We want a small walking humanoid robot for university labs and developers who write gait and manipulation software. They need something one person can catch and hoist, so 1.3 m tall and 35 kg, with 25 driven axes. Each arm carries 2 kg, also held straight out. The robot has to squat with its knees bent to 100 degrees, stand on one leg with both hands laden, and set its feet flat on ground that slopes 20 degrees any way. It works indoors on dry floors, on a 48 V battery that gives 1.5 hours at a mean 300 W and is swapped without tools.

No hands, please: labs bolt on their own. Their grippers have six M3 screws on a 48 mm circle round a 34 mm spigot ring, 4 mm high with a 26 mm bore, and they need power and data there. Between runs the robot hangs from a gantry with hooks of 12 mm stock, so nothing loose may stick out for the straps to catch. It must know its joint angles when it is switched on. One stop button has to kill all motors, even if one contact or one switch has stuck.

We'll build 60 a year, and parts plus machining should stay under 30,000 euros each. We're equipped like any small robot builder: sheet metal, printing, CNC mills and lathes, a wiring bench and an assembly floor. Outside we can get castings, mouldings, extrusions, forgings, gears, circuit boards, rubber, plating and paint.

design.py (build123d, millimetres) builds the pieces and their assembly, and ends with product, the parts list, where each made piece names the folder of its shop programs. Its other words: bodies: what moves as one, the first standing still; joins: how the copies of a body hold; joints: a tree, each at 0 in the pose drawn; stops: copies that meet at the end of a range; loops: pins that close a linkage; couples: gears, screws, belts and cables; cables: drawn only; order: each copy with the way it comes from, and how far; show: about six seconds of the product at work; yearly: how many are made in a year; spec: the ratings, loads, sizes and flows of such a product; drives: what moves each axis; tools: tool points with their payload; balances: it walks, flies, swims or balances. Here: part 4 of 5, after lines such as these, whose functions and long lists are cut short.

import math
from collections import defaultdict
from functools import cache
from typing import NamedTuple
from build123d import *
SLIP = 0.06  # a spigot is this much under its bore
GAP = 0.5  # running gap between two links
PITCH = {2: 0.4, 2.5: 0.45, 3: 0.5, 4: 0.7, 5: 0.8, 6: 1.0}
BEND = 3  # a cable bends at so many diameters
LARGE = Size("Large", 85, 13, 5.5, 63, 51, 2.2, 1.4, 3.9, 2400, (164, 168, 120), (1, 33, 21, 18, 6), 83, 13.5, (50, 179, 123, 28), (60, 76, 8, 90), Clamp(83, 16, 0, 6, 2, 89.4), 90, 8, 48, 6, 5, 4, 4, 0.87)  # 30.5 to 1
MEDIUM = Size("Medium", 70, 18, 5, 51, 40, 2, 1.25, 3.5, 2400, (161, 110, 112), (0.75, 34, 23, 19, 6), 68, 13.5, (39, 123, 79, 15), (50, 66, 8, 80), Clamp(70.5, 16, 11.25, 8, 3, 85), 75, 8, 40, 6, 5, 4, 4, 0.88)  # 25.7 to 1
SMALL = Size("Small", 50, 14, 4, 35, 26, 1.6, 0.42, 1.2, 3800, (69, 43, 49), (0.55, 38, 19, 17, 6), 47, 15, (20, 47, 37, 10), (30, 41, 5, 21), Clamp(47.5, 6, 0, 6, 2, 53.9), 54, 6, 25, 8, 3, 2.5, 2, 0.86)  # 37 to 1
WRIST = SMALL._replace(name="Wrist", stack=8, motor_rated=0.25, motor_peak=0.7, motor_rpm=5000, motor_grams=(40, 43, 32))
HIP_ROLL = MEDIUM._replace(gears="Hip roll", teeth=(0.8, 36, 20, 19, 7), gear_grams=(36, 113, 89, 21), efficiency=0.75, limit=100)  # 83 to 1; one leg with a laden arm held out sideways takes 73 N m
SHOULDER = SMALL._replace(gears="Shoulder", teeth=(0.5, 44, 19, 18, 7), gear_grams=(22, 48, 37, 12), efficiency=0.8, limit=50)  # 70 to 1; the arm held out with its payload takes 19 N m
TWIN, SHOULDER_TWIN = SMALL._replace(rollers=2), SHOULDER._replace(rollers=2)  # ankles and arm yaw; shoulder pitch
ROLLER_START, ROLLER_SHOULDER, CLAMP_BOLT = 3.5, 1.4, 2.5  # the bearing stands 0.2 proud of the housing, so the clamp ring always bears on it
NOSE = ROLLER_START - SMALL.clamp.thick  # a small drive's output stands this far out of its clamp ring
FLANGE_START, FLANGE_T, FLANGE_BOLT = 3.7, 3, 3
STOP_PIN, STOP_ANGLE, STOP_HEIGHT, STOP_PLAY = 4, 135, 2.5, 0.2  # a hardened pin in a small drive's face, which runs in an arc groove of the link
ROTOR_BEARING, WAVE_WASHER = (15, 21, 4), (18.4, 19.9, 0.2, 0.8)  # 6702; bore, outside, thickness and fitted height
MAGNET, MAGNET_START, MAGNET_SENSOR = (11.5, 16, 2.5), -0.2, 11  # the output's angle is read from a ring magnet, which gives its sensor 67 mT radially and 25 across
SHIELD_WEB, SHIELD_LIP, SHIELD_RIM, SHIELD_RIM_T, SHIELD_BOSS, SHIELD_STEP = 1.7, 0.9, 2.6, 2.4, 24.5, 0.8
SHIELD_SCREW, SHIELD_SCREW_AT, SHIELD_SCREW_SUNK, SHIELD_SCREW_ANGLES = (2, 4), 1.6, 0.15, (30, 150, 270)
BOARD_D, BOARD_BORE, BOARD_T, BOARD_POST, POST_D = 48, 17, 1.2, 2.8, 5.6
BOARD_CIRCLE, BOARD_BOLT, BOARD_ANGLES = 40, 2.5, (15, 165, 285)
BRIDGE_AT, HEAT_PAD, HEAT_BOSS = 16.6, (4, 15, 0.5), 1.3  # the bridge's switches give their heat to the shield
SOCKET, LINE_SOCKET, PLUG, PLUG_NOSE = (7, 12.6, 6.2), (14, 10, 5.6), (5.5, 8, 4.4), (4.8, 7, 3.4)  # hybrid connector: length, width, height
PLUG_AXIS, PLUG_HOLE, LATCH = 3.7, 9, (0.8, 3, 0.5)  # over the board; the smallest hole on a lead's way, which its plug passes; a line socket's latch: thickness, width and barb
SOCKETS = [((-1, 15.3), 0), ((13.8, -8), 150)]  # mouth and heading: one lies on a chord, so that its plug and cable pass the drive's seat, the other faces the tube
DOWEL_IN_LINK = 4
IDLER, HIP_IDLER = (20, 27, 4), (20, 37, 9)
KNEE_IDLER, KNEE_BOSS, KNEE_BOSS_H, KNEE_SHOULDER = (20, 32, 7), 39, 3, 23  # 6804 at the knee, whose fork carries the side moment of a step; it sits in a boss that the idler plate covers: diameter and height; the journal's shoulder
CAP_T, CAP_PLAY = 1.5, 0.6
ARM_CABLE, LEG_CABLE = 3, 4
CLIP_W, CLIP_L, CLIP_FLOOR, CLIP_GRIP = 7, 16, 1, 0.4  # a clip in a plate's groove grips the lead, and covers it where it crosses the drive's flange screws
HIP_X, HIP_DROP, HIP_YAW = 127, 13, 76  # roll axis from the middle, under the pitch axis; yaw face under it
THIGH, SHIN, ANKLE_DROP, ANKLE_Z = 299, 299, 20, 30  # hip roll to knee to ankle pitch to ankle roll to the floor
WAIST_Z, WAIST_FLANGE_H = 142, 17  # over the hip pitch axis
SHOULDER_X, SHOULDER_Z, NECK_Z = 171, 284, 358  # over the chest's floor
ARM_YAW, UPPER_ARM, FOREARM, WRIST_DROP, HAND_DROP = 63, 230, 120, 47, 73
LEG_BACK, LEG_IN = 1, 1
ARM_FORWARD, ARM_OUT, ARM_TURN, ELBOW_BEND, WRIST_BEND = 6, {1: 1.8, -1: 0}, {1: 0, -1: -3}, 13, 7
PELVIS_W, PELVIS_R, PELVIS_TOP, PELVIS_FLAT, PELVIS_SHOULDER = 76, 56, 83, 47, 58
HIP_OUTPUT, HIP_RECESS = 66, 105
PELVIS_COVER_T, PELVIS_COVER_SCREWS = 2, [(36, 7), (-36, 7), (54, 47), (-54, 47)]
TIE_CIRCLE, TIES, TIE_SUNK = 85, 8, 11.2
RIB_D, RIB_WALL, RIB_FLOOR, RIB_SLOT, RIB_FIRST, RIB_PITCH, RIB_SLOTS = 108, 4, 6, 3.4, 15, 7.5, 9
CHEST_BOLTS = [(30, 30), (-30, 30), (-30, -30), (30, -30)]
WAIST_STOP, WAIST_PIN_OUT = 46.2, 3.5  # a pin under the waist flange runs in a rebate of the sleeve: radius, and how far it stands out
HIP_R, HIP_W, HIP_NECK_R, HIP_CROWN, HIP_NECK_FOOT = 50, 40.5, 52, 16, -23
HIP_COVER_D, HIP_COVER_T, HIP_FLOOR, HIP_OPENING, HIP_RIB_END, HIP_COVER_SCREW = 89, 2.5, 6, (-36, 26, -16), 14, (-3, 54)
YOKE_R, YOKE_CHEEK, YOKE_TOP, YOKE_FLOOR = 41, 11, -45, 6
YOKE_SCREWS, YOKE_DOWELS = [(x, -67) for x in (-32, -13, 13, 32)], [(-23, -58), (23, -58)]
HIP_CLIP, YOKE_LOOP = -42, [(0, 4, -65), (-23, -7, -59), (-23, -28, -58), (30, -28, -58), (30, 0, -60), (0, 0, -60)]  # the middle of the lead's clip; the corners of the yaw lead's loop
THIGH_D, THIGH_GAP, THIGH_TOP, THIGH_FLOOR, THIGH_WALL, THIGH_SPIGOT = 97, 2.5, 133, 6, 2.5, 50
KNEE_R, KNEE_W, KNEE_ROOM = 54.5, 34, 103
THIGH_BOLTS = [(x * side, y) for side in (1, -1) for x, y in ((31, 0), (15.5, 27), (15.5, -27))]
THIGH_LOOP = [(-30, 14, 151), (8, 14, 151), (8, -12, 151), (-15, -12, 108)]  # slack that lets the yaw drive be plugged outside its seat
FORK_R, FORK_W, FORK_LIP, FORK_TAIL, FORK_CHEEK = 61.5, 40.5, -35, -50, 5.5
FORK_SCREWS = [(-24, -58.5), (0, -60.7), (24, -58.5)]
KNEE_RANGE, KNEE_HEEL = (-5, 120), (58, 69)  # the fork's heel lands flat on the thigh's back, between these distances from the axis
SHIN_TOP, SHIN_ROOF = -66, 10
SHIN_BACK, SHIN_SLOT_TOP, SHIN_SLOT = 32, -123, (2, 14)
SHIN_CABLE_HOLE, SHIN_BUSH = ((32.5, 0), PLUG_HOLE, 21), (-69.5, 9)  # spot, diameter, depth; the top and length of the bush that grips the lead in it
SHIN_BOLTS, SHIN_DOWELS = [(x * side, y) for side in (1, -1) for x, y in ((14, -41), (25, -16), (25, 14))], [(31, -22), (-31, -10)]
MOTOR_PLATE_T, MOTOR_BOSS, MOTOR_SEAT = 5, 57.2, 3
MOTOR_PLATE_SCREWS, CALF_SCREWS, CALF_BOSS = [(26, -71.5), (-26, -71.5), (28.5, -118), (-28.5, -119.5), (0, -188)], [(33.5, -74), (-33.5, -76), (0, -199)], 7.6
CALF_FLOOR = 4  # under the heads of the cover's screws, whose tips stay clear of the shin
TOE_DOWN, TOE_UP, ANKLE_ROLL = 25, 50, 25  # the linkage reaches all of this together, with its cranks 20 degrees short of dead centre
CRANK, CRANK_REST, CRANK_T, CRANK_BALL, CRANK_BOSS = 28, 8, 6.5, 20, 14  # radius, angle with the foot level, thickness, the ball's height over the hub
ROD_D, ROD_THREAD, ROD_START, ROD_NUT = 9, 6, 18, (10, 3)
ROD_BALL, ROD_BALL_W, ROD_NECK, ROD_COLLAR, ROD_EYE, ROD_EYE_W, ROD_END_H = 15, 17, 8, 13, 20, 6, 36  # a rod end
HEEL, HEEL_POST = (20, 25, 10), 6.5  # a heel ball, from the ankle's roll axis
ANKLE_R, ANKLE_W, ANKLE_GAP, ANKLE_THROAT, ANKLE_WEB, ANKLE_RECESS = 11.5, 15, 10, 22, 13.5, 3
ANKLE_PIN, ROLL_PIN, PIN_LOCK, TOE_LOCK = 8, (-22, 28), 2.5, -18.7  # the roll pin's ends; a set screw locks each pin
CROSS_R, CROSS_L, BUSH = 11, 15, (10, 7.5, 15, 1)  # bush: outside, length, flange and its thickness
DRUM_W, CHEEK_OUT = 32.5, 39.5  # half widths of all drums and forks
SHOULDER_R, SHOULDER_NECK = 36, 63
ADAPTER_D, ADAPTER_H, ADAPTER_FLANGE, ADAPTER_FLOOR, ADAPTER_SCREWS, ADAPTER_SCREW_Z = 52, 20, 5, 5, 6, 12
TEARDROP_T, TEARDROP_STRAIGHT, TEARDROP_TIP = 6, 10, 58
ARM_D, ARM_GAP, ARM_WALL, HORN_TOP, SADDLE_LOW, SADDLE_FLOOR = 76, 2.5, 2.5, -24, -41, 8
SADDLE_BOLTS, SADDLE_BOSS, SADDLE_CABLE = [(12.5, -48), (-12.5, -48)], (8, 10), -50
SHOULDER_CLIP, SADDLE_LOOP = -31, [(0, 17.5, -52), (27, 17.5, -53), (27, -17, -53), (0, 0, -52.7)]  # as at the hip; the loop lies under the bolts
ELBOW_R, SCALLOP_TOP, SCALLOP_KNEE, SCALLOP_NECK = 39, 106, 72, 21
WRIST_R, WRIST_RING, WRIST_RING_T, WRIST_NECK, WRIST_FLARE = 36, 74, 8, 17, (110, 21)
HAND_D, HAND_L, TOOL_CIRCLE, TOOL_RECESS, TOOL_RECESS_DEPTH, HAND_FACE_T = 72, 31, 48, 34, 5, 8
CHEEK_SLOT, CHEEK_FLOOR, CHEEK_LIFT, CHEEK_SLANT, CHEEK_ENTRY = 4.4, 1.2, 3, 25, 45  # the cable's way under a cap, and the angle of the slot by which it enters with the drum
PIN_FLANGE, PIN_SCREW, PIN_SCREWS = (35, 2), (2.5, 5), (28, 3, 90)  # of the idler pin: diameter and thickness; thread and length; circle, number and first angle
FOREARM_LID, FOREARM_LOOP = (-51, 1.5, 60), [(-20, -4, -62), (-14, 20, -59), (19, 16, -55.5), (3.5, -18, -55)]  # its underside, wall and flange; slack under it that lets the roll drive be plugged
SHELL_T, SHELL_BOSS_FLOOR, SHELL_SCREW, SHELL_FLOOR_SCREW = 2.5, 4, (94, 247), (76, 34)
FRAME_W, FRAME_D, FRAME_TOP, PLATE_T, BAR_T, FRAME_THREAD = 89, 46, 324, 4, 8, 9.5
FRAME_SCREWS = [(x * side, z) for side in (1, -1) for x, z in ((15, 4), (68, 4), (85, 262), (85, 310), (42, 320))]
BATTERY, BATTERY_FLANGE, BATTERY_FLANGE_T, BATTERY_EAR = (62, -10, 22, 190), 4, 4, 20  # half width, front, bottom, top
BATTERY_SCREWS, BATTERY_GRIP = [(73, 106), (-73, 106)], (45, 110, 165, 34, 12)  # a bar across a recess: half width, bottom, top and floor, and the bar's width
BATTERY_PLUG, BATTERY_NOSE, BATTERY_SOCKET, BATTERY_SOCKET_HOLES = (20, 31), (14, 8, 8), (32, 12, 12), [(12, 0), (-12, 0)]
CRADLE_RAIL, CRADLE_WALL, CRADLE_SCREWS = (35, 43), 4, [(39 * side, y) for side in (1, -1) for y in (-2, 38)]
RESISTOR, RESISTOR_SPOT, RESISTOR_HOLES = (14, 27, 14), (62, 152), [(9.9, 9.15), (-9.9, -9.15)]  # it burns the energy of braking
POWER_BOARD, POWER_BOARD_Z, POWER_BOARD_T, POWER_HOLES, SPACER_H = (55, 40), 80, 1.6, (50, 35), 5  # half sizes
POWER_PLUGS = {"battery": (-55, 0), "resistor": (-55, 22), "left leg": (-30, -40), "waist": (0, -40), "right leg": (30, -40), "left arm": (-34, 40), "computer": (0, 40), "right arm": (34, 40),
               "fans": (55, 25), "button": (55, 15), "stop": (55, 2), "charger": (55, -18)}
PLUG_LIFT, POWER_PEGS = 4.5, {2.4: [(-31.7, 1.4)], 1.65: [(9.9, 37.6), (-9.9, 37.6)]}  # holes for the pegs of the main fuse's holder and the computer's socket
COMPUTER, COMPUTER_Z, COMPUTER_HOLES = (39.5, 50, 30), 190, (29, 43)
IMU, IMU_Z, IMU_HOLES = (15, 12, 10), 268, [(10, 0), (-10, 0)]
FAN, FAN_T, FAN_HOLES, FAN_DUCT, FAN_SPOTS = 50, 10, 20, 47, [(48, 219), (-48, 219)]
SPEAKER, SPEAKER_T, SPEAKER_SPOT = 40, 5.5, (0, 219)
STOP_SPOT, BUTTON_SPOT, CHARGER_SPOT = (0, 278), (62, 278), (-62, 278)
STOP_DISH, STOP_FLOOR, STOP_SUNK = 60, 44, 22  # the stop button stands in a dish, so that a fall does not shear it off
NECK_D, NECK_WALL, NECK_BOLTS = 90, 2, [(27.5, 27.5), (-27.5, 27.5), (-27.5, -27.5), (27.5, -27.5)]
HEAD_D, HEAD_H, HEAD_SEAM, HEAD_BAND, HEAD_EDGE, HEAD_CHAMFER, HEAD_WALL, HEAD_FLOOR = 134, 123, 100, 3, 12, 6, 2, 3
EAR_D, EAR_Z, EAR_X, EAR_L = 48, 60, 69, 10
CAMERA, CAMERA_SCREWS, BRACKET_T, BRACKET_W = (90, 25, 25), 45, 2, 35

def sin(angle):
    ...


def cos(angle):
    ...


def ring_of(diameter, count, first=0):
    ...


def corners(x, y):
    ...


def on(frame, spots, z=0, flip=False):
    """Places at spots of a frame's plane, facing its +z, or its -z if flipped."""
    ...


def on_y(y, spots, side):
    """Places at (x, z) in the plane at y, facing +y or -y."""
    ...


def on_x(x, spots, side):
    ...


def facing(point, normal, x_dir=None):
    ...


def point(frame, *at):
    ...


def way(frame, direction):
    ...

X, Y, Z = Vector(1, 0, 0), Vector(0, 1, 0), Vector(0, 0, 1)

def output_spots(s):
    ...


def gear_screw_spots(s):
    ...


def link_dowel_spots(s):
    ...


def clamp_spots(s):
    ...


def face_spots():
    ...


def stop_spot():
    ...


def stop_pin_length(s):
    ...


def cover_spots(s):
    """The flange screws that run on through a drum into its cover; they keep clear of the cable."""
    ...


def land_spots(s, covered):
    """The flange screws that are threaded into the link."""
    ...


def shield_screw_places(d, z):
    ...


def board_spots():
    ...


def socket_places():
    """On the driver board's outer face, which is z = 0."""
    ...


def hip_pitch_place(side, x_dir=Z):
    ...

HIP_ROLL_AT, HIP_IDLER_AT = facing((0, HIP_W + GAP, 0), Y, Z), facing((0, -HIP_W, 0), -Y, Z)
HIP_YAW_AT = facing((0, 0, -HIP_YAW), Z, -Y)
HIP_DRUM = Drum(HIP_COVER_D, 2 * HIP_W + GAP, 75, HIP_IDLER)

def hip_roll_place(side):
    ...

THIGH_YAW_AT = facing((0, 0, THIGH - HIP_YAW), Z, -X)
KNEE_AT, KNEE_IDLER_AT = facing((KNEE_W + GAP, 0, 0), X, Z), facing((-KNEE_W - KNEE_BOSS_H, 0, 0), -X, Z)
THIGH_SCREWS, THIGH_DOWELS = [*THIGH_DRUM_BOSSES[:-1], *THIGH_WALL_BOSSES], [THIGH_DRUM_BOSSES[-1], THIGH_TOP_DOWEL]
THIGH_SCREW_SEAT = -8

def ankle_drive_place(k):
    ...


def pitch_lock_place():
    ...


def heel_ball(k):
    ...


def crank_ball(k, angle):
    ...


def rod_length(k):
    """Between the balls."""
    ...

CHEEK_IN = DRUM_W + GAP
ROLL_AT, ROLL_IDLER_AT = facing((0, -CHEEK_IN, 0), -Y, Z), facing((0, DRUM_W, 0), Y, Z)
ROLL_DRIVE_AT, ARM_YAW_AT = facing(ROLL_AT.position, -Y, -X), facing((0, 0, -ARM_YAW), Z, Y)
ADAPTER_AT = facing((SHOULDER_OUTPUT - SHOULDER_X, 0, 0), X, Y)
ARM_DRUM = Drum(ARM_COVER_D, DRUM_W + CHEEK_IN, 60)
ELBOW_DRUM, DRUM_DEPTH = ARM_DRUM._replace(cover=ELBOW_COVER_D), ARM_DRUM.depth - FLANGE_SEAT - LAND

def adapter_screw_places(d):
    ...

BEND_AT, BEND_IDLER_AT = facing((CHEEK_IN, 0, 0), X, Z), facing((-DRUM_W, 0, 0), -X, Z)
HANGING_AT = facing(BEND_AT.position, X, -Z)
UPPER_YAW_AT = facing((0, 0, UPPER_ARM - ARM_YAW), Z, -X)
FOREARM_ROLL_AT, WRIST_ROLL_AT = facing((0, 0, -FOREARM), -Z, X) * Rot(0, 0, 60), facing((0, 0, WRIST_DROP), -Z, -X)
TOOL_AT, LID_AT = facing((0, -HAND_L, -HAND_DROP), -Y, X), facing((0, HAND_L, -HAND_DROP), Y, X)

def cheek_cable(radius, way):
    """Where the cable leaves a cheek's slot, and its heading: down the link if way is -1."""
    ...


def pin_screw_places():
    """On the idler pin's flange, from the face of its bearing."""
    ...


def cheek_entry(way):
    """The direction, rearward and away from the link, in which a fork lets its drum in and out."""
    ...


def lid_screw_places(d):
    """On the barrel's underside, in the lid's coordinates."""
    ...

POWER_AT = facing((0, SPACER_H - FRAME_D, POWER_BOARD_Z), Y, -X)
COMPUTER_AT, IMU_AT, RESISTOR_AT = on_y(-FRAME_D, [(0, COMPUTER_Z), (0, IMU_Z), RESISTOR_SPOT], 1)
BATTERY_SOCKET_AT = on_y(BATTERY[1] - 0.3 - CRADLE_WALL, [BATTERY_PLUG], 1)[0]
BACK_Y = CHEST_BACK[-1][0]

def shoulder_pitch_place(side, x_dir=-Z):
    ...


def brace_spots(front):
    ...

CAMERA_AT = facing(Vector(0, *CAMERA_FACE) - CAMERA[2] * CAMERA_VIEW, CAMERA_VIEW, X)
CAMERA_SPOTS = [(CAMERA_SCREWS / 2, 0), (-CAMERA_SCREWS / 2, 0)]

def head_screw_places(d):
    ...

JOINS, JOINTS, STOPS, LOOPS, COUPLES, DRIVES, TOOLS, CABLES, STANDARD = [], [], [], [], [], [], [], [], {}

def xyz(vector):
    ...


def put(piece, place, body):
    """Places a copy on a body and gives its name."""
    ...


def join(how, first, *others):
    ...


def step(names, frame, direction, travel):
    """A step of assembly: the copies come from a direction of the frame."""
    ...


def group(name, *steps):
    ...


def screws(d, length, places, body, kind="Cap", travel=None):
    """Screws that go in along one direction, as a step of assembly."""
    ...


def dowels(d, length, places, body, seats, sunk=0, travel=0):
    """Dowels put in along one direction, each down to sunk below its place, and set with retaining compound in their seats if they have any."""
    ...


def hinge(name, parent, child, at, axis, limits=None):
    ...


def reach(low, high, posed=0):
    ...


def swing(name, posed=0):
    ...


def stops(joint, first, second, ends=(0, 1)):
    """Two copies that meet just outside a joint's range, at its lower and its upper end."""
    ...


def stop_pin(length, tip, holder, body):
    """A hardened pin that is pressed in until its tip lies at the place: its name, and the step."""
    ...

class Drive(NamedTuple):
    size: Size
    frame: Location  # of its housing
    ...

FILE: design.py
def drive(joint, s, frame, turned, fixed, output, axis, limits=None, inverted=False, flanged=True, pinned=False):
    """A joint with its drive, which is built aside: the housing is on the body fixed, the hub on the body output, which moves unless the drive is inverted.
    Its cap stays off until its leads are plugged."""
    rotor, cage, family, face = f"{joint} rotor", f"{joint} carrier", s.family, s.board + BOARD_T
    at = lambda depth: frame * Pos(0, 0, -depth)
    inner, rear_at = at(s.extra), s.shield_back - SHIELD_LIP - WAVE_WASHER[3]  # behind a pair of bearings everything lies deeper
    housing, clamp = put(f"{s.build if flanged else 'Ankle'} drive housing", frame, fixed), put(f"{family} bearing clamp", at(ROLLER_START), fixed)
    rollers = [[put(f"{family} output bearing {ring} ring", at(ROLLER_START + (k + 1) * s.roller[2]), body) for ring, body in (("outer", fixed), ("inner", output))] for k in range(s.rollers)]
    hub, tube = put(f"{s.build if s.extra else family} output hub", turned, output), put(f"{s.build} cable tube", turned, output)
    ring, output_ring = put(f"{s.reducer} ring gear", inner, fixed), put(f"{s.reducer} output ring gear", turned * Pos(0, 0, -s.extra), output)
    carrier, sun = put(f"{s.reducer} planet carrier", inner, cage), put(f"{s.reducer} sun gear", inner, rotor)
    stack, windings, magnets = put(f"{s.name} stator stack", inner, fixed), put(f"{s.name} stator windings", inner, fixed), put(f"{s.name} motor rotor", inner, rotor)
    shaft, shield = put(f"{s.name} rotor shaft", inner, rotor), put(f"{family} end shield", at(s.shield_back), fixed)
    front, rear = ([put("Rotor bearing outer ring", at(depth), body), put("Rotor bearing inner ring", at(depth), rotor)] for depth, body in ((s.roller_end + 0.3 + ROTOR_BEARING[2], output), (rear_at, fixed)))
    washer, strip = put("Wave washer", at(s.shield_back - SHIELD_LIP), fixed), put("Heat pad", at(s.shield_back + HEAT_BOSS + HEAT_PAD[2]), fixed)
    magnet = put("Output encoder magnet", at(s.shield_back + MAGNET_START + MAGNET[2]), output)
    board, guide = put("Driver board", at(face), fixed), put("Lead guide", at(face), fixed)
    sockets = [(put("Board socket", at(face) * place, fixed), at(face) * place) for place in socket_places()]
    join("press", housing, *(rings[0] for rings in rollers))
    join("press", hub, tube, *(rings[1] for rings in rollers))
    join("press", shaft, sun, rear[1])
    join("press", output_ring, front[0])
    join("glue", housing, stack, ring)
    join("glue", shaft, magnets)
    join("glue", board, guide)
    join("glue", tube, magnet)
    join("glue", shield, strip)
    join("solder", board, windings, *(name for name, _ in sockets))
    behind = lambda names, travel=s.length: step(names, frame, -Z, travel)
    pin, *pinning = stop_pin(stop_pin_length(s), frame * Pos(*stop_spot(), STOP_HEIGHT), housing, fixed) if pinned else [""]
    built = group(
        f"{joint} drive", start(housing), *fit(group(f"{joint} hub", start(hub), step(tube, frame, Z, s.length), *map(behind, rollers)), frame, Z, s.length),
        step(clamp, frame, Z, 10), screws(CLAMP_BOLT, s.clamp.length, on(frame, clamp_spots(s), s.clamp.thick - ROLLER_START), fixed, "Countersunk"), *pinning,
        *fit(group(f"{joint} output ring", start(output_ring), step(front, frame, Z, 12)), frame, -Z, s.length),
        screws(s.gear_bolt, s.gear_screw, on(turned, gear_screw_spots(s), -s.gear_screw_sunk), output, travel=30),
        behind(carrier), behind(ring),
        *fit(group(f"{joint} shaft", start(shaft), step(sun, frame, Z, 25), behind(magnets, 35), behind(rear, 20)), frame, -Z, s.length), behind([stack, windings]), behind(washer, 20), behind(shield, 20),
        *(screws(*SHIELD_SCREW, [frame * place], fixed, "Countersunk") for place in shield_screw_places(s.body - SLIP - 2 * SHIELD_SCREW_SUNK, -s.shield)),
        behind(strip, 10), behind(magnet, 10), *fit(group(f"{joint} board", start(board), behind([name for name, _ in sockets], 10), behind(guide, 10)), frame, -Z, 10))
    hinge(joint, *((output, fixed) if inverted else (fixed, output)), frame.position, axis, limits)
    sense = round(axis.dot(way(frame, Z))) * (-1 if inverted else 1)
    for body, ratio, gear in ((rotor, s.ratio, sun), (cage, s.ratio / s.carrier_ratio, carrier)):
        hinge(body, fixed, body, frame.position, way(frame, Z))
        COUPLES.append({"follows": body, "drive": joint, "ratio": round(sense * ratio, 2), "between": [gear, output_ring], "unit": True})
    if limits:
        DRIVES.append({"joint": joint, "by": [stack, magnets], "rated": s.rated, "peak": s.peak, "speed": s.speed, "brake": False})
    return Drive(s, frame, turned, fixed, output, hub, [stack, magnets], pin, sockets, built)


def wire(d, lead, which=(0, 1), travel=30):
    """The steps that mate finished leads with a drive's sockets and screw its cap down over them; a bush makes a thin lead up to the size of the jaws."""
    steps, cap_at = [], d.frame * Pos(0, 0, -d.size.board - BOARD_T)
    for socket, at in (d.sockets[k] for k in which):
        plug = put("Lead plug", at, d.fixed)
        join("press", socket, plug)
        steps.append({"put": [plug], "path": [xyz(way(at, (PLUG_NOSE[0] + 0.2) * X)), xyz(way(at, 12 * Z))]})
        if lead < LEG_CABLE:
            steps.append(step(cable_bush(lead, LEG_CABLE, 3, at * facing((PLUG[0], 0, PLUG_AXIS), -X), plug, d.fixed), at, Z, 12))
    return [*steps, step(put("Drive cap", cap_at, d.fixed), cap_at, -Z, travel), screws(BOARD_BOLT, 8, on(cap_at, board_spots(), -2, flip=True), d.fixed, travel=travel)]


def wire_aside(d, lead, which=(0, 1)):
    """A drive whose back is out of reach in its link is plugged just before it is seated."""
    d.built["steps"] += wire(d, lead, which)


def couple_leads(at, link, body):
    """Where the leads of two hollow shafts meet: the step that bonds the lower one's socket to the floor of a pocket, and the later one that latches the upper one's plug in it."""
    socket, plug = put("Line socket", at, body), put("Lead plug", at, body)
    join("snap", socket, plug)
    join("glue", link, socket)
    return step(socket, at, Y, 30), step(plug, at, X, 25)


def clipped(name, plate, piece, at, body):
    """A plate with the clip that holds the lead in its groove, as a group."""
    clip = put(piece, at, body)
    join("glue", plate, clip)
    return group(name, start(plate), step(clip, at, -Z, 15))


def start(name):
    return {"put": [name]}


def fit(built, frame, direction, travel):
    """A group, and the step that puts it in."""
    return [built, step("@" + built["group"], frame, direction, travel)]


def hub_dowels(d, bonded=True):
    length = 8 if d.size.dowel == 2 else 10
    return dowels(d.size.dowel, length, on(d.turned, link_dowel_spots(d.size), DOWEL_IN_LINK), d.output, [d.hub] * bonded)


def seat_drive(d, dowelled=True, covered=False):
    """The steps that put a drive into its link's bore and screw its flange down."""
    return [*fit(d.built, d.frame, Z, d.size.length + 10), screws(FLANGE_BOLT, 10, on(d.frame, land_spots(d.size, covered), -FLANGE_START), d.fixed), *([hub_dowels(d)] if dowelled else [])]


def output_screws(d, seat, length, kind="Cap", travel=None):
    return screws(d.size.bolt, length, on(d.turned, output_spots(d.size), seat), d.output, kind, travel)


def idler(at, holder, d, bearing=IDLER):
    """The step that presses the idler bearing into its seat."""
    piece = {IDLER: "Idler bearing", HIP_IDLER: "Hip idler bearing", KNEE_IDLER: "Knee idler bearing"}[bearing]
    rings = [put(f"{piece} {ring} ring", at * Pos(0, 0, -bearing[2]), body) for ring, body in (("outer", d.fixed), ("inner", d.output))]
    join("press", holder, rings[0])
    return step(rings, at, Z, 12)


def close_drum(piece, drum, d, lead):
    """The drive's leads and cap, the cover over them, the long flange screws that hold it, and its bearing."""
    at = d.frame * Pos(0, 0, -drum.depth) * Rot(180, 0, 0)
    cover = put(piece, at, d.fixed)
    return [*wire(d, lead), step(cover, at, Z, 15), screws(FLANGE_BOLT, drum.screw, on(d.frame, cover_spots(d.size), -FLANGE_START), d.fixed), idler(at, cover, d, drum.idler)]


def stick_cap(piece, at, link, body):
    cap = put(piece, at, body)
    join("glue", link, cap)  # double-sided tape
    return step(cap, at, Z, 10)


def cable_bush(d, outside, length, at, holder, body):
    """A slit rubber sleeve, glued round a lead and to its holder; it ends at the place."""
    piece = f"Cable bush {d}x{length}"
    STANDARD[piece] = {"bought": f"slit rubber cable sleeve, bore {d}, outside {outside}, {length} long", "material": "rubber", "finish": "black rubber", "grams": round((outside**2 - d**2) * length / 1060, 2)}
    bush = put(piece, at, body)
    join("glue", holder, bush)
    return bush


def line_cheek(piece, frame, link, body, heading):
    """The step that closes a cheek's slanted hole round the lead, once the plug has gone through."""
    liner = put(piece, frame, body)
    join("glue", link, liner)
    return step(liner, frame, -heading, 45)


def panel_unit(piece, nut, at, panel_t, body):
    """A unit that goes through a panel from outside, and its nut."""
    return [step(put(piece, at, body), at, Z, 40), step(put(nut, at * Pos(0, 0, -panel_t) * Rot(180, 0, 0), body), at, -Z, 30)]


def cable(d, *stops, finish="black silicone"):
    """A cable along straight runs between stops (body, point), its corners bent at three diameters."""
    through, points = [], [p for _, p in stops]
    runs = [(b - a).normalized() for a, b in zip(points, points[1:])]
    for k, (body, p) in enumerate(stops):
        before, after = runs[max(k - 1, 0)], runs[min(k, len(runs) - 1)]
        lead = BEND * d * math.tan(math.radians(before.get_angle(after)) / 2)
        for spot, heading in ((p - before * lead, before), (p + after * lead, after)) if lead > 0.3 else ((p, after),):
            if not through or (spot - Vector(through[-1][1])).length > 0.5:
                through.append([body, xyz(spot), xyz(heading)])
    CABLES.append({"d": d, "finish": finish, "through": through})


def route(body, frame, *points):
    return [(body, point(frame, *p)) for p in points]


def from_plug(d, k, run):
    """The back of one of a drive's plugs, and the first corner of its lead."""
    return route(d.fixed, d.sockets[k][1], *((PLUG[0] + length, 0, PLUG_AXIS) for length in (0, run)))


def to_supply(d, run):
    return from_plug(d, 0, run)[::-1]


def through_drive(d, lift=None):
    """From the plug that faces the tube, through the tube; with lift, to where it turns over the hub into the link's groove."""
    return from_plug(d, 1, BEND * LEG_CABLE + 0.1) + (route(d.output, d.turned, (1, 0, lift)) if lift else [])


SIDES = {1: "left", -1: "right"}
PELVIS = Pos(0, 0, ANKLE_Z + (ANKLE_DROP * cos(LEG_IN) + (THIGH + SHIN) * cos(LEG_IN) * cos(LEG_BACK) + HIP_DROP * cos(LEG_BACK)))
CHEST = PELVIS * Pos(0, 0, WAIST_Z + WAIST_FLANGE_H)
HEAD_AT = CHEST * Pos(0, 0, NECK_Z)


def crank_angle(k, shin, foot):
    """The angle at which a crank's rod reaches the heel."""
    low, high = -70, 70
    for _ in range(40):
        middle = (low + high) / 2
        low, high = (low, middle) if (point(shin, *crank_ball(k, middle)) - point(foot, *heel_ball(k))).length > rod_length(k) else (middle, high)
    return middle


def ankle_linkage(name, k, shin, foot):
    """One ankle drive with its crank and rod: the drive, the steps that fit the crank, and those that fit the rod."""
    level, hand, angle = ("upper", "lower")[k], (1, -1)[k], crank_angle(k, shin, foot)
    arm, rod = f"{name} {level} crank", f"{name} {level} rod"
    at = shin * ankle_drive_place(k)
    turned = shin * facing(ankle_drive_place(k).position, Y, (hand * cos(angle), 0, sin(angle)))
    d = drive(arm, TWIN, at, turned, f"{name} shin", arm, way(at, Z), flanged=False, pinned=True)
    crank_steps = [hub_dowels(d), step(put("Ankle crank", turned, arm), turned, Z, 20), output_screws(d, CRANK_T - 3, 10)]
    top, heel = point(shin, *crank_ball(k, angle)), point(foot, *heel_ball(k))
    up, pins = (top - heel).normalized(), (way(turned, Z), way(foot, hand * X))
    ends = [facing(centre, axis, pin.cross(axis)) for centre, axis, pin in zip((top, heel), (up, -up), pins)]
    steps, screwed = [start(put(f"{level.title()} ankle rod", facing(heel + up * ROD_START, up), rod))], []
    for end, pin, body in zip(ends, pins, (arm, f"{name} foot")):
        ball = facing(end.position, pin)
        steps += [step(put("Rod nut", end * Pos(0, 0, -ROD_START), rod), end, Z, 8), step([put("Rod end eye", end, rod), put("Rod end ball", ball, body)], end, Z, 30)]
        screwed.append(screws(ROD_THREAD, 25, on(ball, [(0, 0)], ROD_BALL_W / 2), body, "Button"))
    JOINTS.append({"name": rod, "type": "ball", "on": arm, "moves": rod, "at": xyz(top), "axis": xyz(pins[0])})
    LOOPS.append({"type": "ball", "between": [rod, f"{name} foot"], "at": xyz(heel), "axis": xyz(pins[1])})
    return d, crank_steps, [*fit(group(rod, *steps), shin, Y, 60), *screwed]

def lower_leg(name, side, shin, fork):
    """The two ankle drives; shin, ankle and foot as a group; and the steps that add drives, rods and cover once the knee's lead is threaded."""
    body, cross_body, foot_body = (f"{name} {part}" for part in ("shin", "cross", "foot"))
    cross = shin * Pos(0, 0, -SHIN) * Rot(-LEG_BACK, 0, 0)
    foot = cross * Pos(0, 0, -ANKLE_DROP) * Rot(0, -side * LEG_IN, 0)
    hinge(f"{name} ankle pitch", body, cross_body, cross.position, way(cross, -X), reach(-TOE_DOWN, TOE_UP, LEG_BACK))
    hinge(f"{name} ankle roll", cross_body, foot_body, foot.position, way(cross, -side * Y), reach(-ANKLE_ROLL, ANKLE_ROLL, LEG_IN))
    (upper, upper_crank, upper_rod), (lower, lower_crank, lower_rod) = (ankle_linkage(name, k, shin, foot) for k in (0, 1))
    for d, axis, other, lever in ((upper, "pitch", "roll", HEEL[1]), (lower, "roll", "pitch", HEEL[0])):  # both motors work on both axes: a rating is that of the two together, with the foot level
        gain = lever / CRANK
        DRIVES.append({"joint": f"{name} ankle {axis}", "with": f"{name} ankle {other}", "by": d.motor, "rated": int(2 * SMALL.rated * gain), "peak": int(2 * SMALL.peak * gain), "speed": int(SMALL.speed / gain), "brake": False})
    back = SHIN_BACK + MOTOR_PLATE_T
    motors = group(f"{name} ankle motors", start(put("Ankle motor plate", shin, body)),
                   *(s for d in (upper, lower) for s in (*fit(d.built, d.frame, -Z, 20), screws(3, 12, on(d.frame, face_spots(), MOTOR_SEAT - NOSE), body, "Countersunk"))), *upper_crank, *lower_crank,
                   *wire(upper, LEG_CABLE), *wire(lower, LEG_CABLE, [0]))  # the knee's lead reaches out of the open shin
    shell, block, plate, sole = put("Shin", shin, body), put("Ankle cross", cross, cross_body), put("Foot", foot, foot_body), put("Sole", foot * Pos(0, 0, -ANKLE_Z), foot_body)
    seats = [cross * place for hand in (1, -1) for place in (*on_x(hand * (ANKLE_GAP - BUSH[3] - 0.05), [(0, 0)], hand), *on_y(hand * (CROSS_L - BUSH[3] - 0.05), [(0, -ANKLE_DROP)], hand))]
    bushes = [put("Ankle bush", seat, cross_body) for seat in seats]
    join("press", block, *bushes)
    join("glue", plate, sole)
    stops(f"{name} ankle pitch", block, shell)
    stops(f"{name} ankle roll", plate, block)
    pitch_pin, roll_pin = put("Pitch pin", cross * on_x(-ANKLE_W, [(0, 0)], 1)[0], body), put("Roll pin", foot * on_y(ROLL_PIN[0], [(0, 0)], 1)[0], foot_body)
    lock = ANKLE_PIN / 2 + 4  # both pins are a light drive fit; their set screws hold them
    ankle = group(f"{name} ankle cross", start(block), *(step(bush, seat, Z, 15) for bush, seat in zip(bushes, seats)))
    whole_foot = group(f"{name} foot", start(plate), step(sole, foot, -Z, 10), *fit(ankle, foot, Z, 40), step(roll_pin, foot, Y, 120),
                       screws(PIN_LOCK, 4, on(foot, [(0, TOE_LOCK)], lock), foot_body, "Set"))
    built = group(
        f"{name} lower leg", start(shell), dowels(4, 10, on(shin, SHIN_DOWELS, SHIN_TOP + DOWEL_IN_LINK), body, [shell]),
        step(fork, shin, Z, 20), screws(5, 16, on(shin, SHIN_BOLTS, SHIN_TOP + 6), body, travel=50),
        *fit(whole_foot, shin, -Z, 40), step(pitch_pin, cross, X, 40), screws(PIN_LOCK, 4, [shin * pitch_lock_place() * Pos(0, 0, lock - ANKLE_R)], body, "Set", 9))
    (spot, hole, _), (top, length) = SHIN_CABLE_HOLE, SHIN_BUSH
    grip = {"put": [cable_bush(LEG_CABLE, hole, length, shin * Pos(*spot, top), shell, body)], "path": [xyz(way(shin, move)) for move in (-8 * Z, -15 * X, 60 * Y)]}
    return upper, lower, built, [grip, *fit(motors, shin, Y, 80), screws(4, 12, [shin * p for p in on_y(back, MOTOR_PLATE_SCREWS, 1)], body, "Countersunk"), *lower_rod, *upper_rod,
                                 step(put("Calf cover", shin, body), shin, Y, 70), screws(3, 8, [shin * p for p in on_y(back + CALF_FLOOR, CALF_SCREWS, 1)], body, travel=50)]


def leg(side):
    """The steps that build a leg onto the pelvis, and its first drive."""
    name = SIDES[side]
    hip_body, yoke_body, thigh_body, shin_body = (f"{name} {part}" for part in ("hip", "hip yoke", "thigh", "shin"))
    swung = PELVIS * Rot(LEG_BACK, 0, 0)
    hip = swung * Pos(side * HIP_X, 0, -HIP_DROP)
    yoke = hip * Rot(0, side * LEG_IN, 0)
    knee = yoke * Pos(0, 0, -THIGH)
    pitch = drive(f"{name} hip pitch", LARGE, PELVIS * hip_pitch_place(side), swung * hip_pitch_place(side, Y), "pelvis", hip_body, -X, reach(-154, 154, -LEG_BACK))
    roll = drive(f"{name} hip roll", HIP_ROLL, hip * hip_roll_place(side), yoke * HIP_ROLL_AT, hip_body, yoke_body, way(hip, -side * Y), reach(-20, 100, -LEG_IN))  # further inward the yoke meets the pelvis
    yaw = drive(f"{name} hip yaw", MEDIUM, knee * THIGH_YAW_AT, yoke * HIP_YAW_AT, thigh_body, yoke_body, way(yoke, side * Z), swing("hip"), inverted=True)
    bend = drive(f"{name} knee", LARGE, knee * KNEE_AT, knee * KNEE_AT, thigh_body, shin_body, way(knee, X), reach(*KNEE_RANGE))
    housing, bracket, fork = put(f"{name.title()} hip housing", hip, hip_body), put(f"{name.title()} hip yoke", yoke, yoke_body), put("Knee fork", knee, shin_body)
    drive_half, idler_half, cylinder = (put(f"Thigh {part}", knee, thigh_body) for part in ("drive half", "idler half", "cylinder"))
    upper, lower, below_knee, calf = lower_leg(name, side, knee, fork)
    stops(f"{name} hip yaw", cylinder, bracket)
    stops(f"{name} knee", fork, drive_half, [1])
    for d in (pitch, bend, yaw):  # the knee's supply lead is drawn up through the thigh, and its slack reaches the yaw drive outside its seat
        wire_aside(d, LEG_CABLE)
    inner, channel, coupling, cheek = HIP_W + GAP, YOKE_FLOOR - HIP_YAW + LINE_SOCKET[1] / 2, 26.7, KNEE_W + GAP + FORK_CHEEK
    line_socket, line_plug = couple_leads(yoke * facing((-PLUG_AXIS, coupling, channel), X, Y), bracket, yoke_body)
    plate = clipped(f"{name} hip output plate", put("Hip output plate", yoke, yoke_body), "Leg lead clip", yoke * facing((0, inner, HIP_CLIP), Y, Z), yoke_body)
    limb = group(
        f"{name} leg", start(drive_half), dowels(4, 10, [knee * p for p in on_x(-5, THIGH_DOWELS, -1)], thigh_body, [drive_half]), step(idler_half, knee, -X, 20),
        screws(3, 16, [knee * p for p in on_x(THIGH_SCREW_SEAT, THIGH_SCREWS, -1)], thigh_body, travel=60), *seat_drive(bend), idler(knee * KNEE_IDLER_AT, idler_half, bend, KNEE_IDLER),
        step(cylinder, knee, Z, 20), screws(5, 16, on(knee, THIGH_BOLTS, THIGH_TOP + THIGH_FLOOR), thigh_body, travel=110), *seat_drive(yaw),
        step(bracket, yoke, Z, 20), output_screws(yaw, YOKE_FLOOR, 16, travel=45), line_socket,
        *fit(below_knee, knee, X, 100), output_screws(bend, FORK_CHEEK, 16, "Countersunk"), stick_cap("Knee cap", knee * on_x(cheek, [(0, 0)], 1)[0], fork, shin_body),
        step(put("Knee idler plate", knee, shin_body), knee, -X, 20), screws(4, 12, [knee * p for p in on_x(-FORK_W, FORK_SCREWS, -1)], shin_body, "Countersunk"), *calf)
    steps = [
        step(housing, hip, side * X, 40), output_screws(pitch, HIP_FLOOR, 16, travel=125),
        step(put(f"{name.title()} hip cover", hip, hip_body), hip, side * X, 45), screws(3, 8, [hip * p for p in on_x(side * (HIP_RIB_END + 3), [HIP_COVER_SCREW], side)], hip_body),
        *seat_drive(roll, covered=True), *close_drum("Hip drum cover", HIP_DRUM, roll, LEG_CABLE),
        *fit(limb, yoke, -Y, 130), line_plug, dowels(4, 10, [yoke * p for p in on_y(inner + DOWEL_IN_LINK, YOKE_DOWELS, 1)], yoke_body, [bracket]),
        *fit(plate, yoke, Y, 20), output_screws(roll, YOKE_CHEEK - 5, 16), screws(5, 16, [yoke * p for p in on_y(inner + YOKE_CHEEK - 5, YOKE_SCREWS, 1)], yoke_body)]

    size, lift, face = LEG_CABLE, CLIP_FLOOR + LEG_CABLE / 2, HIP_OUTPUT - HIP_X
    lane, (spot, _, _) = cheek - 0.3 - size / 2, SHIN_CABLE_HOLE
    cable(size, *through_drive(pitch), *route(hip_body, hip, (side * (face + 10), 0, HIP_DROP), (side * (face + 14), inner - MEDIUM.plug, side * 8)), *to_supply(roll, 24))
    cable(size, *through_drive(roll, lift), *route(yoke_body, yoke, (0, inner + lift, channel), (0, coupling + PLUG[0], channel)))
    cable(size, *route(yoke_body, yoke, (0, coupling - LINE_SOCKET[0], channel), *((side * x, y, z) for x, y, z in YOKE_LOOP)), *through_drive(yaw)[::-1])
    cable(size, *from_plug(yaw, 0, 25.5), *route(thigh_body, knee, *THIGH_LOOP), *to_supply(bend, 60))
    cable(size, *through_drive(bend, lane - KNEE_W - GAP), *route(shin_body, knee, (lane, 0, -59.1), (*spot, -65.7), (*spot, -83), (31, -9, -93)), *to_supply(upper, 26))
    cable(size, *from_plug(upper, 1, 9), *route(shin_body, knee, (-6, -28, -112)), *to_supply(lower, 19))
    return pitch, steps


def close_fork(d, frame, fork, pin, cap):
    """With the drum between the cheeks: dowels and screws into the hub, the idler pin with its screws, and the caps over both. The cap keeps the dowels, and a magnet draws them."""
    floor = CHEEK_OUT - CAP_T
    return [hub_dowels(d, bonded=False), output_screws(d, floor - CHEEK_IN, 12, "Countersunk"), step(pin, frame, -X, 20),
            screws(*PIN_SCREW, [frame * BEND_IDLER_AT * place for place in pin_screw_places()], d.output, "Countersunk"), *(stick_cap(cap, frame * on_x(hand * floor, [(0, 0)], hand)[0], fork, d.output) for hand in (1, -1))]


def arm(side):
    """The steps that build an arm onto the chest, and its first drive."""
    name = SIDES[side]
    shoulder_body, saddle_body, upper_body, fore_body, fork_body, hand_body = (f"{name} {part}" for part in ("shoulder", "shoulder saddle", "upper arm", "forearm", "wrist fork", "hand"))
    upright = CHEST * Pos(0, 0, SHOULDER_Z) * Rot(-ARM_FORWARD, 0, 0) * Pos(side * SHOULDER_X, 0, 0)
    shoulder, yoke = upright * Rot(0, 90 - 90 * side, 0), upright * Rot(0, -side * ARM_OUT[side], 0)
    upper = yoke * Pos(0, 0, -UPPER_ARM) * Rot(0, 0, side * ARM_TURN[side])
    fore = upper * Rot(-ELBOW_BEND, 0, 0)
    wrist = fore * Pos(0, 0, -FOREARM - WRIST_DROP)
    hand, handed = wrist * Rot(-WRIST_BEND, 0, 0), Rot(0, 0, 90 - 90 * side)
    pitch = drive(f"{name} shoulder pitch", SHOULDER_TWIN, CHEST * shoulder_pitch_place(side), shoulder * ADAPTER_AT * handed, "chest", shoulder_body, -X, swing("shoulder", ARM_FORWARD), pinned=True)
    roll = drive(f"{name} shoulder roll", SHOULDER, shoulder * ROLL_DRIVE_AT, yoke * ROLL_AT, shoulder_body, saddle_body, way(yoke, -side * Y), reach(-10, 130, ARM_OUT[side]))
    yaw = drive(f"{name} shoulder yaw", TWIN, upper * UPPER_YAW_AT * handed, yoke * ARM_YAW_AT, upper_body, saddle_body, way(yoke, side * Z), swing("arm", ARM_TURN[side]), inverted=True, pinned=True)
    elbow = drive(f"{name} elbow", SMALL, upper * BEND_AT, fore * BEND_AT, upper_body, fore_body, way(upper, -X), reach(-60, 120, ELBOW_BEND))
    twist = drive(f"{name} forearm roll", WRIST, fore * FOREARM_ROLL_AT, wrist * WRIST_ROLL_AT, fore_body, fork_body, way(fore, side * Z), swing("forearm"), pinned=True)
    flex = drive(f"{name} wrist pitch", WRIST, hand * HANGING_AT, wrist * HANGING_AT, hand_body, fork_body, way(wrist, -X), reach(-92.5, 92.5, WRIST_BEND), inverted=True)
    housing, back_plate, upper_arm = put("Shoulder housing", shoulder, shoulder_body), put("Shoulder back plate", yoke, saddle_body), put("Upper arm", upper, upper_body)
    adapter, saddle = put("Shoulder adapter", pitch.turned, shoulder_body), put("Shoulder saddle", yoke * handed, saddle_body)
    forearm, fork, barrel = put("Forearm", fore, fore_body), put("Wrist fork", wrist, fork_body), put("Wrist body", hand, hand_body)
    elbow_pin, wrist_pin = put("Idler pin", fore * BEND_IDLER_AT, fore_body), put("Idler pin", wrist * BEND_IDLER_AT, fork_body)
    lid_at, socket_at = hand * LID_AT, hand * TOOL_AT * Pos(0, 0, -TOOL_RECESS_DEPTH)
    TOOLS.append({"on": barrel, "at": xyz((hand * TOOL_AT).position), "payload_kg": 2})
    for d, link, axis in ((pitch, adapter, "shoulder pitch"), (yaw, saddle, "shoulder yaw"), (twist, fork, "forearm roll")):
        stops(f"{name} {axis}", link, d.pin)
    for d in (pitch, yaw):
        wire_aside(d, ARM_CABLE)
    (elbow_slot, down), (wrist_slot, up), coupling = cheek_cable(ELBOW_R, -1), cheek_cable(WRIST_R, 1), -20.7
    line_socket, line_plug = couple_leads(yoke * facing((PLUG_AXIS, coupling, SADDLE_CABLE), -X, -Y), saddle, saddle_body)
    front_plate = clipped(f"{name} shoulder front plate", put("Shoulder front plate", yoke, saddle_body), "Arm lead clip", yoke * facing((0, -CHEEK_IN, SHOULDER_CLIP), -Y, Z), saddle_body)
    forearm_lid = put("Forearm lid", fore, fore_body)
    join("glue", forearm, forearm_lid)  # double-sided tape
    end = group(f"{name} hand", start(barrel), *panel_unit("Round socket", "Socket nut", socket_at, HAND_FACE_T - TOOL_RECESS_DEPTH, hand_body),
                step(put("Wrist lid", lid_at, hand_body), lid_at, Z, 20), *(screws(3, 6, [lid_at * place], hand_body, "Countersunk") for place in lid_screw_places(HAND_D)),
                *seat_drive(flex, dowelled=False, covered=True), *close_drum("Arm drum cover", ARM_DRUM, flex, ARM_CABLE))
    # The wrist's lead is drawn on through the roll drive once the hand is in its fork; the elbow's reaches that drive on its slack, with the forearm held beside the elbow
    below_elbow = group(f"{name} forearm", start(forearm), *seat_drive(twist), step(fork, wrist, -Z, 20), output_screws(twist, WRIST_RING_T - 3.3, 12), line_cheek("Wrist liner", wrist, fork, fork_body, up),
                        *fit(end, wrist, cheek_entry(1), 90), *close_fork(flex, wrist, fork, wrist_pin, "Wrist cap"),
                        *wire(twist, ARM_CABLE, travel=120), line_cheek("Elbow liner", fore, forearm, fore_body, down), step(forearm_lid, fore, Z, 95))
    limb = group(f"{name} arm", start(upper_arm), *seat_drive(yaw), step(saddle, yoke, Z, 20), output_screws(yaw, SADDLE_FLOOR - 3.3, 12, travel=45), line_socket,
                 *seat_drive(elbow, dowelled=False, covered=True), *close_drum("Elbow drum cover", ELBOW_DRUM, elbow, ARM_CABLE),
                 *fit(below_elbow, fore, -cheek_entry(-1), 90), *close_fork(elbow, fore, forearm, elbow_pin, "Elbow cap"))
    steps = [
        step(adapter, pitch.turned, Z, 20), output_screws(pitch, ADAPTER_FLOOR, 12, travel=35), step(housing, pitch.turned, Z, 30),
        *(screws(4, 12, [pitch.turned * place], shoulder_body, "Countersunk") for place in adapter_screw_places(SHOULDER_NECK)), *seat_drive(roll, covered=True), *close_drum("Arm drum cover", ARM_DRUM, roll, ARM_CABLE),
        *fit(limb, yoke, -Y, 85), line_plug, *fit(front_plate, yoke, -Y, 25), output_screws(roll, TEARDROP_T, 12, "Countersunk"),
        step(back_plate, yoke, Y, 25), screws(4, 65, [yoke * p for p in on_y(CHEEK_IN + TEARDROP_T - 4.3, SADDLE_BOLTS, 1)], saddle_body)]

    size, lift, ring_lift = ARM_CABLE, CLIP_FLOOR + ARM_CABLE / 2, 2
    cable(size, *through_drive(pitch), *route(shoulder_body, shoulder, (-62, 0, 0), (-33, 16, -8)), *to_supply(roll, 17.5))
    cable(size, *through_drive(roll, lift), *route(saddle_body, yoke, (0, -CHEEK_IN - lift, SADDLE_CABLE), (0, coupling - PLUG[0], SADDLE_CABLE)))
    cable(size, *route(saddle_body, yoke, (0, coupling + LINE_SOCKET[0], SADDLE_CABLE), *((side * x, y, z) for x, y, z in SADDLE_LOOP)), *through_drive(yaw)[::-1])
    cable(size, *from_plug(yaw, 0, 14.5), *route(upper_body, upper, (-side * 14, -side * 13, 88), (-12, -9, 62), (-12, -9, 33)), *to_supply(elbow, 16.5))
    cable(size, *through_drive(elbow, CHEEK_LIFT), *route(fore_body, fore, elbow_slot, elbow_slot + 26 * down, *FOREARM_LOOP), *to_supply(twist, 12.6))
    cable(size, *through_drive(twist, ring_lift), *route(fork_body, wrist, wrist_slot + up * ((WRIST_DROP - ring_lift - wrist_slot.Z) / up.Z), wrist_slot), *through_drive(flex, CHEEK_LIFT)[::-1])
    cable(size, *from_plug(flex, 0, 25.7), *route(hand_body, hand, (0, SOCKETS[0][0][1], -48), (0, 10, -HAND_DROP), (0, 16 - HAND_L + TOOL_RECESS_DEPTH, -HAND_DROP)))
    return pitch, steps


def head():
    can, neck, ears = put("Head can", HEAD_AT, "chest"), put("Neck", HEAD_AT, "chest"), [HEAD_AT * on_x(side * EAR_X, [(0, EAR_Z)], side)[0] for side in SIDES]
    bezel, window, discs_ = put("Visor bezel", HEAD_AT, "chest"), put("Visor window", HEAD_AT, "chest"), [put("Ear disc", ear, "chest") for ear in ears]
    join("glue", can, bezel, *discs_)
    join("glue", bezel, window)
    at = HEAD_AT * CAMERA_AT
    camera = group("camera", start(put("Camera bracket", HEAD_AT, "chest")), step(put("Stereo camera", at, "chest"), at, Z, 15), screws(3, 6, on(at, CAMERA_SPOTS, -BRACKET_T, flip=True), "chest"))
    return [step(neck, HEAD_AT, Z, 20), step(can, HEAD_AT, Z, 20), {"put": [bezel], "path": [[0, 30, 0], [0, 0, 70]]}, {"put": [window], "path": [[0, 30, 0], [0, 0, 70]]}, *(step(disc, ear, Z, 20) for disc, ear in zip(discs_, ears)),
            screws(4, 45, on(HEAD_AT, NECK_BOLTS[2:], HEAD_FLOOR), "chest", travel=150), *fit(camera, HEAD_AT, Z, 110), screws(4, 45, on(HEAD_AT, NECK_BOLTS[:2], HEAD_FLOOR + BRACKET_T), "chest", travel=150),
            step(put("Head cap", HEAD_AT, "chest"), HEAD_AT, Z, 20), *(screws(3, 6, [HEAD_AT * place], "chest", "Countersunk") for place in head_screw_places(HEAD_D))]


def chest_frame(shoulders):
    """The steps that build the frame with all that it carries."""
    outer, here = FRAME_D + PLATE_T, lambda places: [CHEST * place for place in places]
    board_at, fans = CHEST * POWER_AT, here(on_y(FRAME_D, FAN_SPOTS, -1))
    front = group("front plate", start(put("Chest front plate", CHEST * facing((0, -FRAME_D, 0), -Y, X), "chest")),
                  step([put("Board spacer", place, "chest") for place in on(board_at, corners(*POWER_HOLES), -SPACER_H)], CHEST, Y, 15), step(put("Power board", board_at, "chest"), CHEST, Y, 15),
                  screws(3, 10, on(board_at, corners(*POWER_HOLES), POWER_BOARD_T), "chest"),
                  *(s for piece, at, holes in (("Computer", CHEST * COMPUTER_AT, corners(*COMPUTER_HOLES)), ("Inertial sensor", CHEST * IMU_AT, IMU_HOLES))
                    for s in (step(put(piece, at, "chest"), at, Z, 15), screws(3, 8, on(at, holes, -PLATE_T, flip=True), "chest"))),
                  step(put("Brake resistor", CHEST * RESISTOR_AT, "chest"), CHEST, Y, 15), screws(3, 6, on(CHEST * RESISTOR_AT, RESISTOR_HOLES, 2), "chest", travel=25))
    socket_at = CHEST * BATTERY_SOCKET_AT
    cradle = group("battery cradle", start(put("Battery cradle", CHEST, "chest")), step(put("Battery socket", socket_at, "chest"), CHEST, -Y, 20),
                   screws(3, 10, on(socket_at, BATTERY_SOCKET_HOLES, CRADLE_WALL), "chest", "Countersunk"))
    back = group("back plate", start(put("Chest back plate", CHEST * facing((0, outer, 0), -Y, X), "chest")), step([put("Fan", fan, "chest") for fan in fans], CHEST, -Y, 15),
                 screws(3, 14, [place for fan in fans for place in on(fan, corners(FAN_HOLES, FAN_HOLES), FAN_T)], "chest"))
    frame_screws = lambda side, spots: screws(4, 12, here(on_y(side * outer, spots, side)), "chest")
    low, high = [spot for spot in FRAME_SCREWS if spot[1] < BAR_T], [spot for spot in FRAME_SCREWS if spot[1] > BAR_T]
    return [step(put("Chest base", CHEST, "chest"), CHEST, Z, 20), screws(5, 16, on(CHEST, CHEST_BOLTS, BAR_T), "chest"),
            *fit(cradle, CHEST, Z, 20), screws(3, 10, on(CHEST, CRADLE_SCREWS, BAR_T + 3), "chest", travel=30), *fit(front, CHEST, -Y, 50), frame_screws(-1, low),
            step([put("Shoulder plate", CHEST * Pos(side * (FRAME_W - BAR_T / 2), 0, 0), "chest") for side in SIDES] + [put("Chest top", CHEST, "chest")], CHEST, Y, 30),
            step([put("Chest brace", CHEST * facing((x - BAR_T / 2, 0, 0), X, Y), "chest") for x, _ in brace_spots(True)], CHEST, Y, 30), frame_screws(-1, high + brace_spots(True)),
            *fit(back, CHEST, Y, 30), frame_screws(1, FRAME_SCREWS + brace_spots(False)), *(s for d in shoulders for s in seat_drive(d))]


def chest_shells():
    front, back = put("Chest front shell", CHEST, "chest"), put("Chest back shell", CHEST, "chest")
    stop, button, charger = (CHEST * place for place in on_y(BACK_Y, [STOP_SPOT, BUTTON_SPOT, CHARGER_SPOT], 1))
    speaker = put("Speaker", CHEST * on_y(BACK_Y - SHELL_T, [SPEAKER_SPOT], 1)[0], "chest")
    join("glue", back, speaker)
    rear = group("back shell", start(back), step(speaker, CHEST, -Y, 15), *panel_unit("Stop button", "Button nut", stop * Pos(0, 0, -STOP_SUNK), SHELL_T, "chest"),
                 *panel_unit("Power button", "Button nut", button, SHELL_T, "chest"), *panel_unit("Round socket", "Socket nut", charger, SHELL_T, "chest"))
    x, z = SHELL_SCREW
    return [step(front, CHEST, -Y, 80), *fit(rear, CHEST, Y, 80), *(screws(2.5, 8, [CHEST * p for p in on_y(side * (FRAME_D + PLATE_T + SHELL_BOSS_FLOOR), [(x, z), (-x, z)], side)], "chest", travel=30) for side in SIDES),
            screws(3, 10, on(CHEST, corners(*SHELL_FLOOR_SCREW), -SHELL_T, flip=True), "chest", "Countersunk"),
            step(put("Battery", CHEST, "chest"), CHEST, Y, 80), step([put("Thumb screw", CHEST * p, "chest") for p in on_y(FRAME_D + PLATE_T + BATTERY_FLANGE_T, BATTERY_SCREWS, 1)], CHEST, Y, 20)]

def chest_cables(waist, hips, shoulders):
    plug = lambda name: ("chest", point(CHEST * POWER_AT, *POWER_PLUGS[name], PLUG_LIFT))
    run = lambda *points: route("chest", CHEST, *points)
    y, drop, below = SPACER_H + PLUG_LIFT - FRAME_D, -WAIST_FLANGE_H, WAIST_Z - MEDIUM.length
    height = lambda name: POWER_BOARD_Z + POWER_PLUGS[name][1]
    (x, z), behind = BATTERY_PLUG, BATTERY_SOCKET_AT.position.Y - BATTERY_SOCKET[2] / 2
    for k, colour in ((1, "red"), (-1, "black")):
        lane, level = 72 + 2.5 * k, POWER_BOARD_Z + 3.6 * k
        cable(4, *run((x + BATTERY_SOCKET[0] / 2, behind, z - 2.5 * k), (lane, behind, z - 2.5 * k), (lane, y, level), (-POWER_PLUGS["battery"][0], y, level)), finish=f"{colour} silicone")
    x, z = RESISTOR_SPOT
    cable(3, plug("resistor"), *run((70, y, height("resistor")), (70, y, 118), (x, y - 2, 128), (x, y - 2, z - RESISTOR[1] / 2)))
    for side, hip, shoulder in zip(SIDES, hips, shoulders):
        x = -POWER_PLUGS[f"{SIDES[side]} leg"][0]
        cable(LEG_CABLE, plug(f"{SIDES[side]} leg"), *run((x, y, 15), (side * 2.2, 1.3, 15), (side * 2.2, 1.3, drop)), *route("pelvis", PELVIS, (side * 2.2, 1.3, below - 8)), *to_supply(hip, 35))
        x = -POWER_PLUGS[f"{SIDES[side]} arm"][0]
        cable(ARM_CABLE, plug(f"{SIDES[side]} arm"), *run((x, y, 127), (side * 45, y, 138), (side * 45, y + 4, 200), (side * 36, -5, 228)), *to_supply(shoulder, 32))
    cable(ARM_CABLE, plug("waist"), *run((0, y, 15), (0, -2.8, 15), (0, -2.8, drop)), *route("pelvis", PELVIS, (0, -2.8, below - 17), (SOCKETS[0][0][1], -18, below - 17)), *to_supply(waist, 12.5))
    cable(4, plug("computer"), *run((0, y, COMPUTER_Z - COMPUTER[1])))
    top = COMPUTER_Z + COMPUTER[1]
    cable(2, *run((0, y + 2, top), (0, y - 4, IMU_Z - IMU[1])))
    cable(4, *run((24, y + 3, top), (24, y + 3, 270), (4, -3, 305), (4, -6, NECK_Z + 20), (46, -6, NECK_Z + 40)), *route("chest", HEAD_AT * CAMERA_AT, (40, 0, -28), (40, 0, 0)))
    for x, colour in ((1, "red"), (-1, "black")):
        cable(1.4, *run((x - 20, y + 3, top), (x - 20, y + 3, top + 10), (x, 20, top - 5), (4 * x, 35, SPEAKER_SPOT[1]), (4 * x, BACK_Y - SHELL_T - SPEAKER_T, SPEAKER_SPOT[1])), finish=f"{colour} silicone")
    for name, d, (x, z), depth, row, lane, between in (("button", 2, BUTTON_SPOT, 26, 29.5, -69, [(62, 29.5, 252), (62, 14, 205), (-69, 14, 205)]), ("stop", 3, STOP_SPOT, STOP_SUNK + 28, 2, -73, [(0, 2, 212), (-73, 2, 212)]),
                                                       ("charger", 4, CHARGER_SPOT, 16, 32, -77.5, [(-62, 32, 250), (-77.5, 4, 215)])):
        cable(d, *run((x, BACK_Y - depth, z), (x, row, z), *between, (lane, y, 150), (lane, y, height(name))), plug(name))
    cable(2, *run((FAN_SPOTS[0][0] - FAN / 2, FRAME_D - 5, 200), (FAN_SPOTS[1][0] + FAN / 2, FRAME_D - 5, 200)))
    cable(2, *run((FAN_SPOTS[1][0], FRAME_D - FAN_T, 196), (FAN_SPOTS[1][0], 24, 196), (-65, 24, 196), (-65, y, 140), (-65, y, height("fans"))), plug("fans"))


def robot():
    """Places every copy, and gives the order of assembly."""
    pelvis, at = put("Pelvis", PELVIS, "pelvis"), PELVIS * facing((0, 0, WAIST_Z), Z, -Y)
    waist = drive("waist yaw", MEDIUM, at, PELVIS * Pos(0, 0, WAIST_Z), "pelvis", "chest", Z, swing("waist"))
    sleeve, flange = put("Waist sleeve", at, "pelvis"), put("Waist flange", waist.turned, "chest")
    pin, pinned = stop_pin(10, on(waist.turned, [(0, WAIST_STOP)], -WAIST_PIN_OUT, flip=True)[0], flange, "chest")
    stops("waist yaw", pin, sleeve)
    wire_aside(waist, ARM_CABLE, [0])
    (hips, legs), (shoulders, arms) = zip(*(leg(side) for side in SIDES)), zip(*(arm(side) for side in SIDES))
    chest_cables(waist, hips, shoulders)
    return [start(pelvis), *(s for d in hips for s in seat_drive(d)), step(sleeve, at, Z, 20), screws(4, 55, on(at, ring_of(TIE_CIRCLE, TIES), -TIE_SUNK), "pelvis", travel=75), *seat_drive(waist),
            step(put("Pelvis cover", PELVIS, "pelvis"), PELVIS, Y, 15), screws(3, 8, [PELVIS * p for p in on_y(PELVIS_R, PELVIS_COVER_SCREWS, 1)], "pelvis", "Countersunk"), *legs[0], *legs[1],
            *fit(group("waist flange", start(flange), pinned), at, Z, 20), output_screws(waist, RIB_FLOOR, 16, travel=35), *chest_frame(shoulders), *arms[0], *arms[1], *head(), *chest_shells()]


ORDER = robot()
for joint in JOINTS:  # the hands hang close before the hips, so an arm is lifted before these joints run
    name, axis = joint["name"].split(" ", 1)
    if axis in ("hip pitch", "hip roll", "forearm roll", "wrist pitch"):
        joint["after"] = {f"{name} shoulder roll": 100}


def made(material, finish, *names):
    return {name: {"folder": name.lower().replace(" ", "_"), "material": material, "finish": finish} for name in names}


def bought(name, what, material, finish, grams, threads=None):
    return {name: {"bought": what, "material": material, "finish": finish, "grams": grams} | ({"threads": threads} if threads else {})}


def threads(d, depth, places, male=False, pitch=None):
    return [{"male": male, "d": d, "pitch": pitch or PITCH[d], "from": xyz(place.position), "to": xyz(point(place, 0, 0, -depth))} for place in places]


def bearing_pieces(name, what, grams):
    return {key: value for ring, share in (("outer", 0.55), ("inner", 0.45)) for key, value in bought(f"{name} {ring} ring", what, "bearing steel", "ground steel", round(grams * share, 1)).items()}
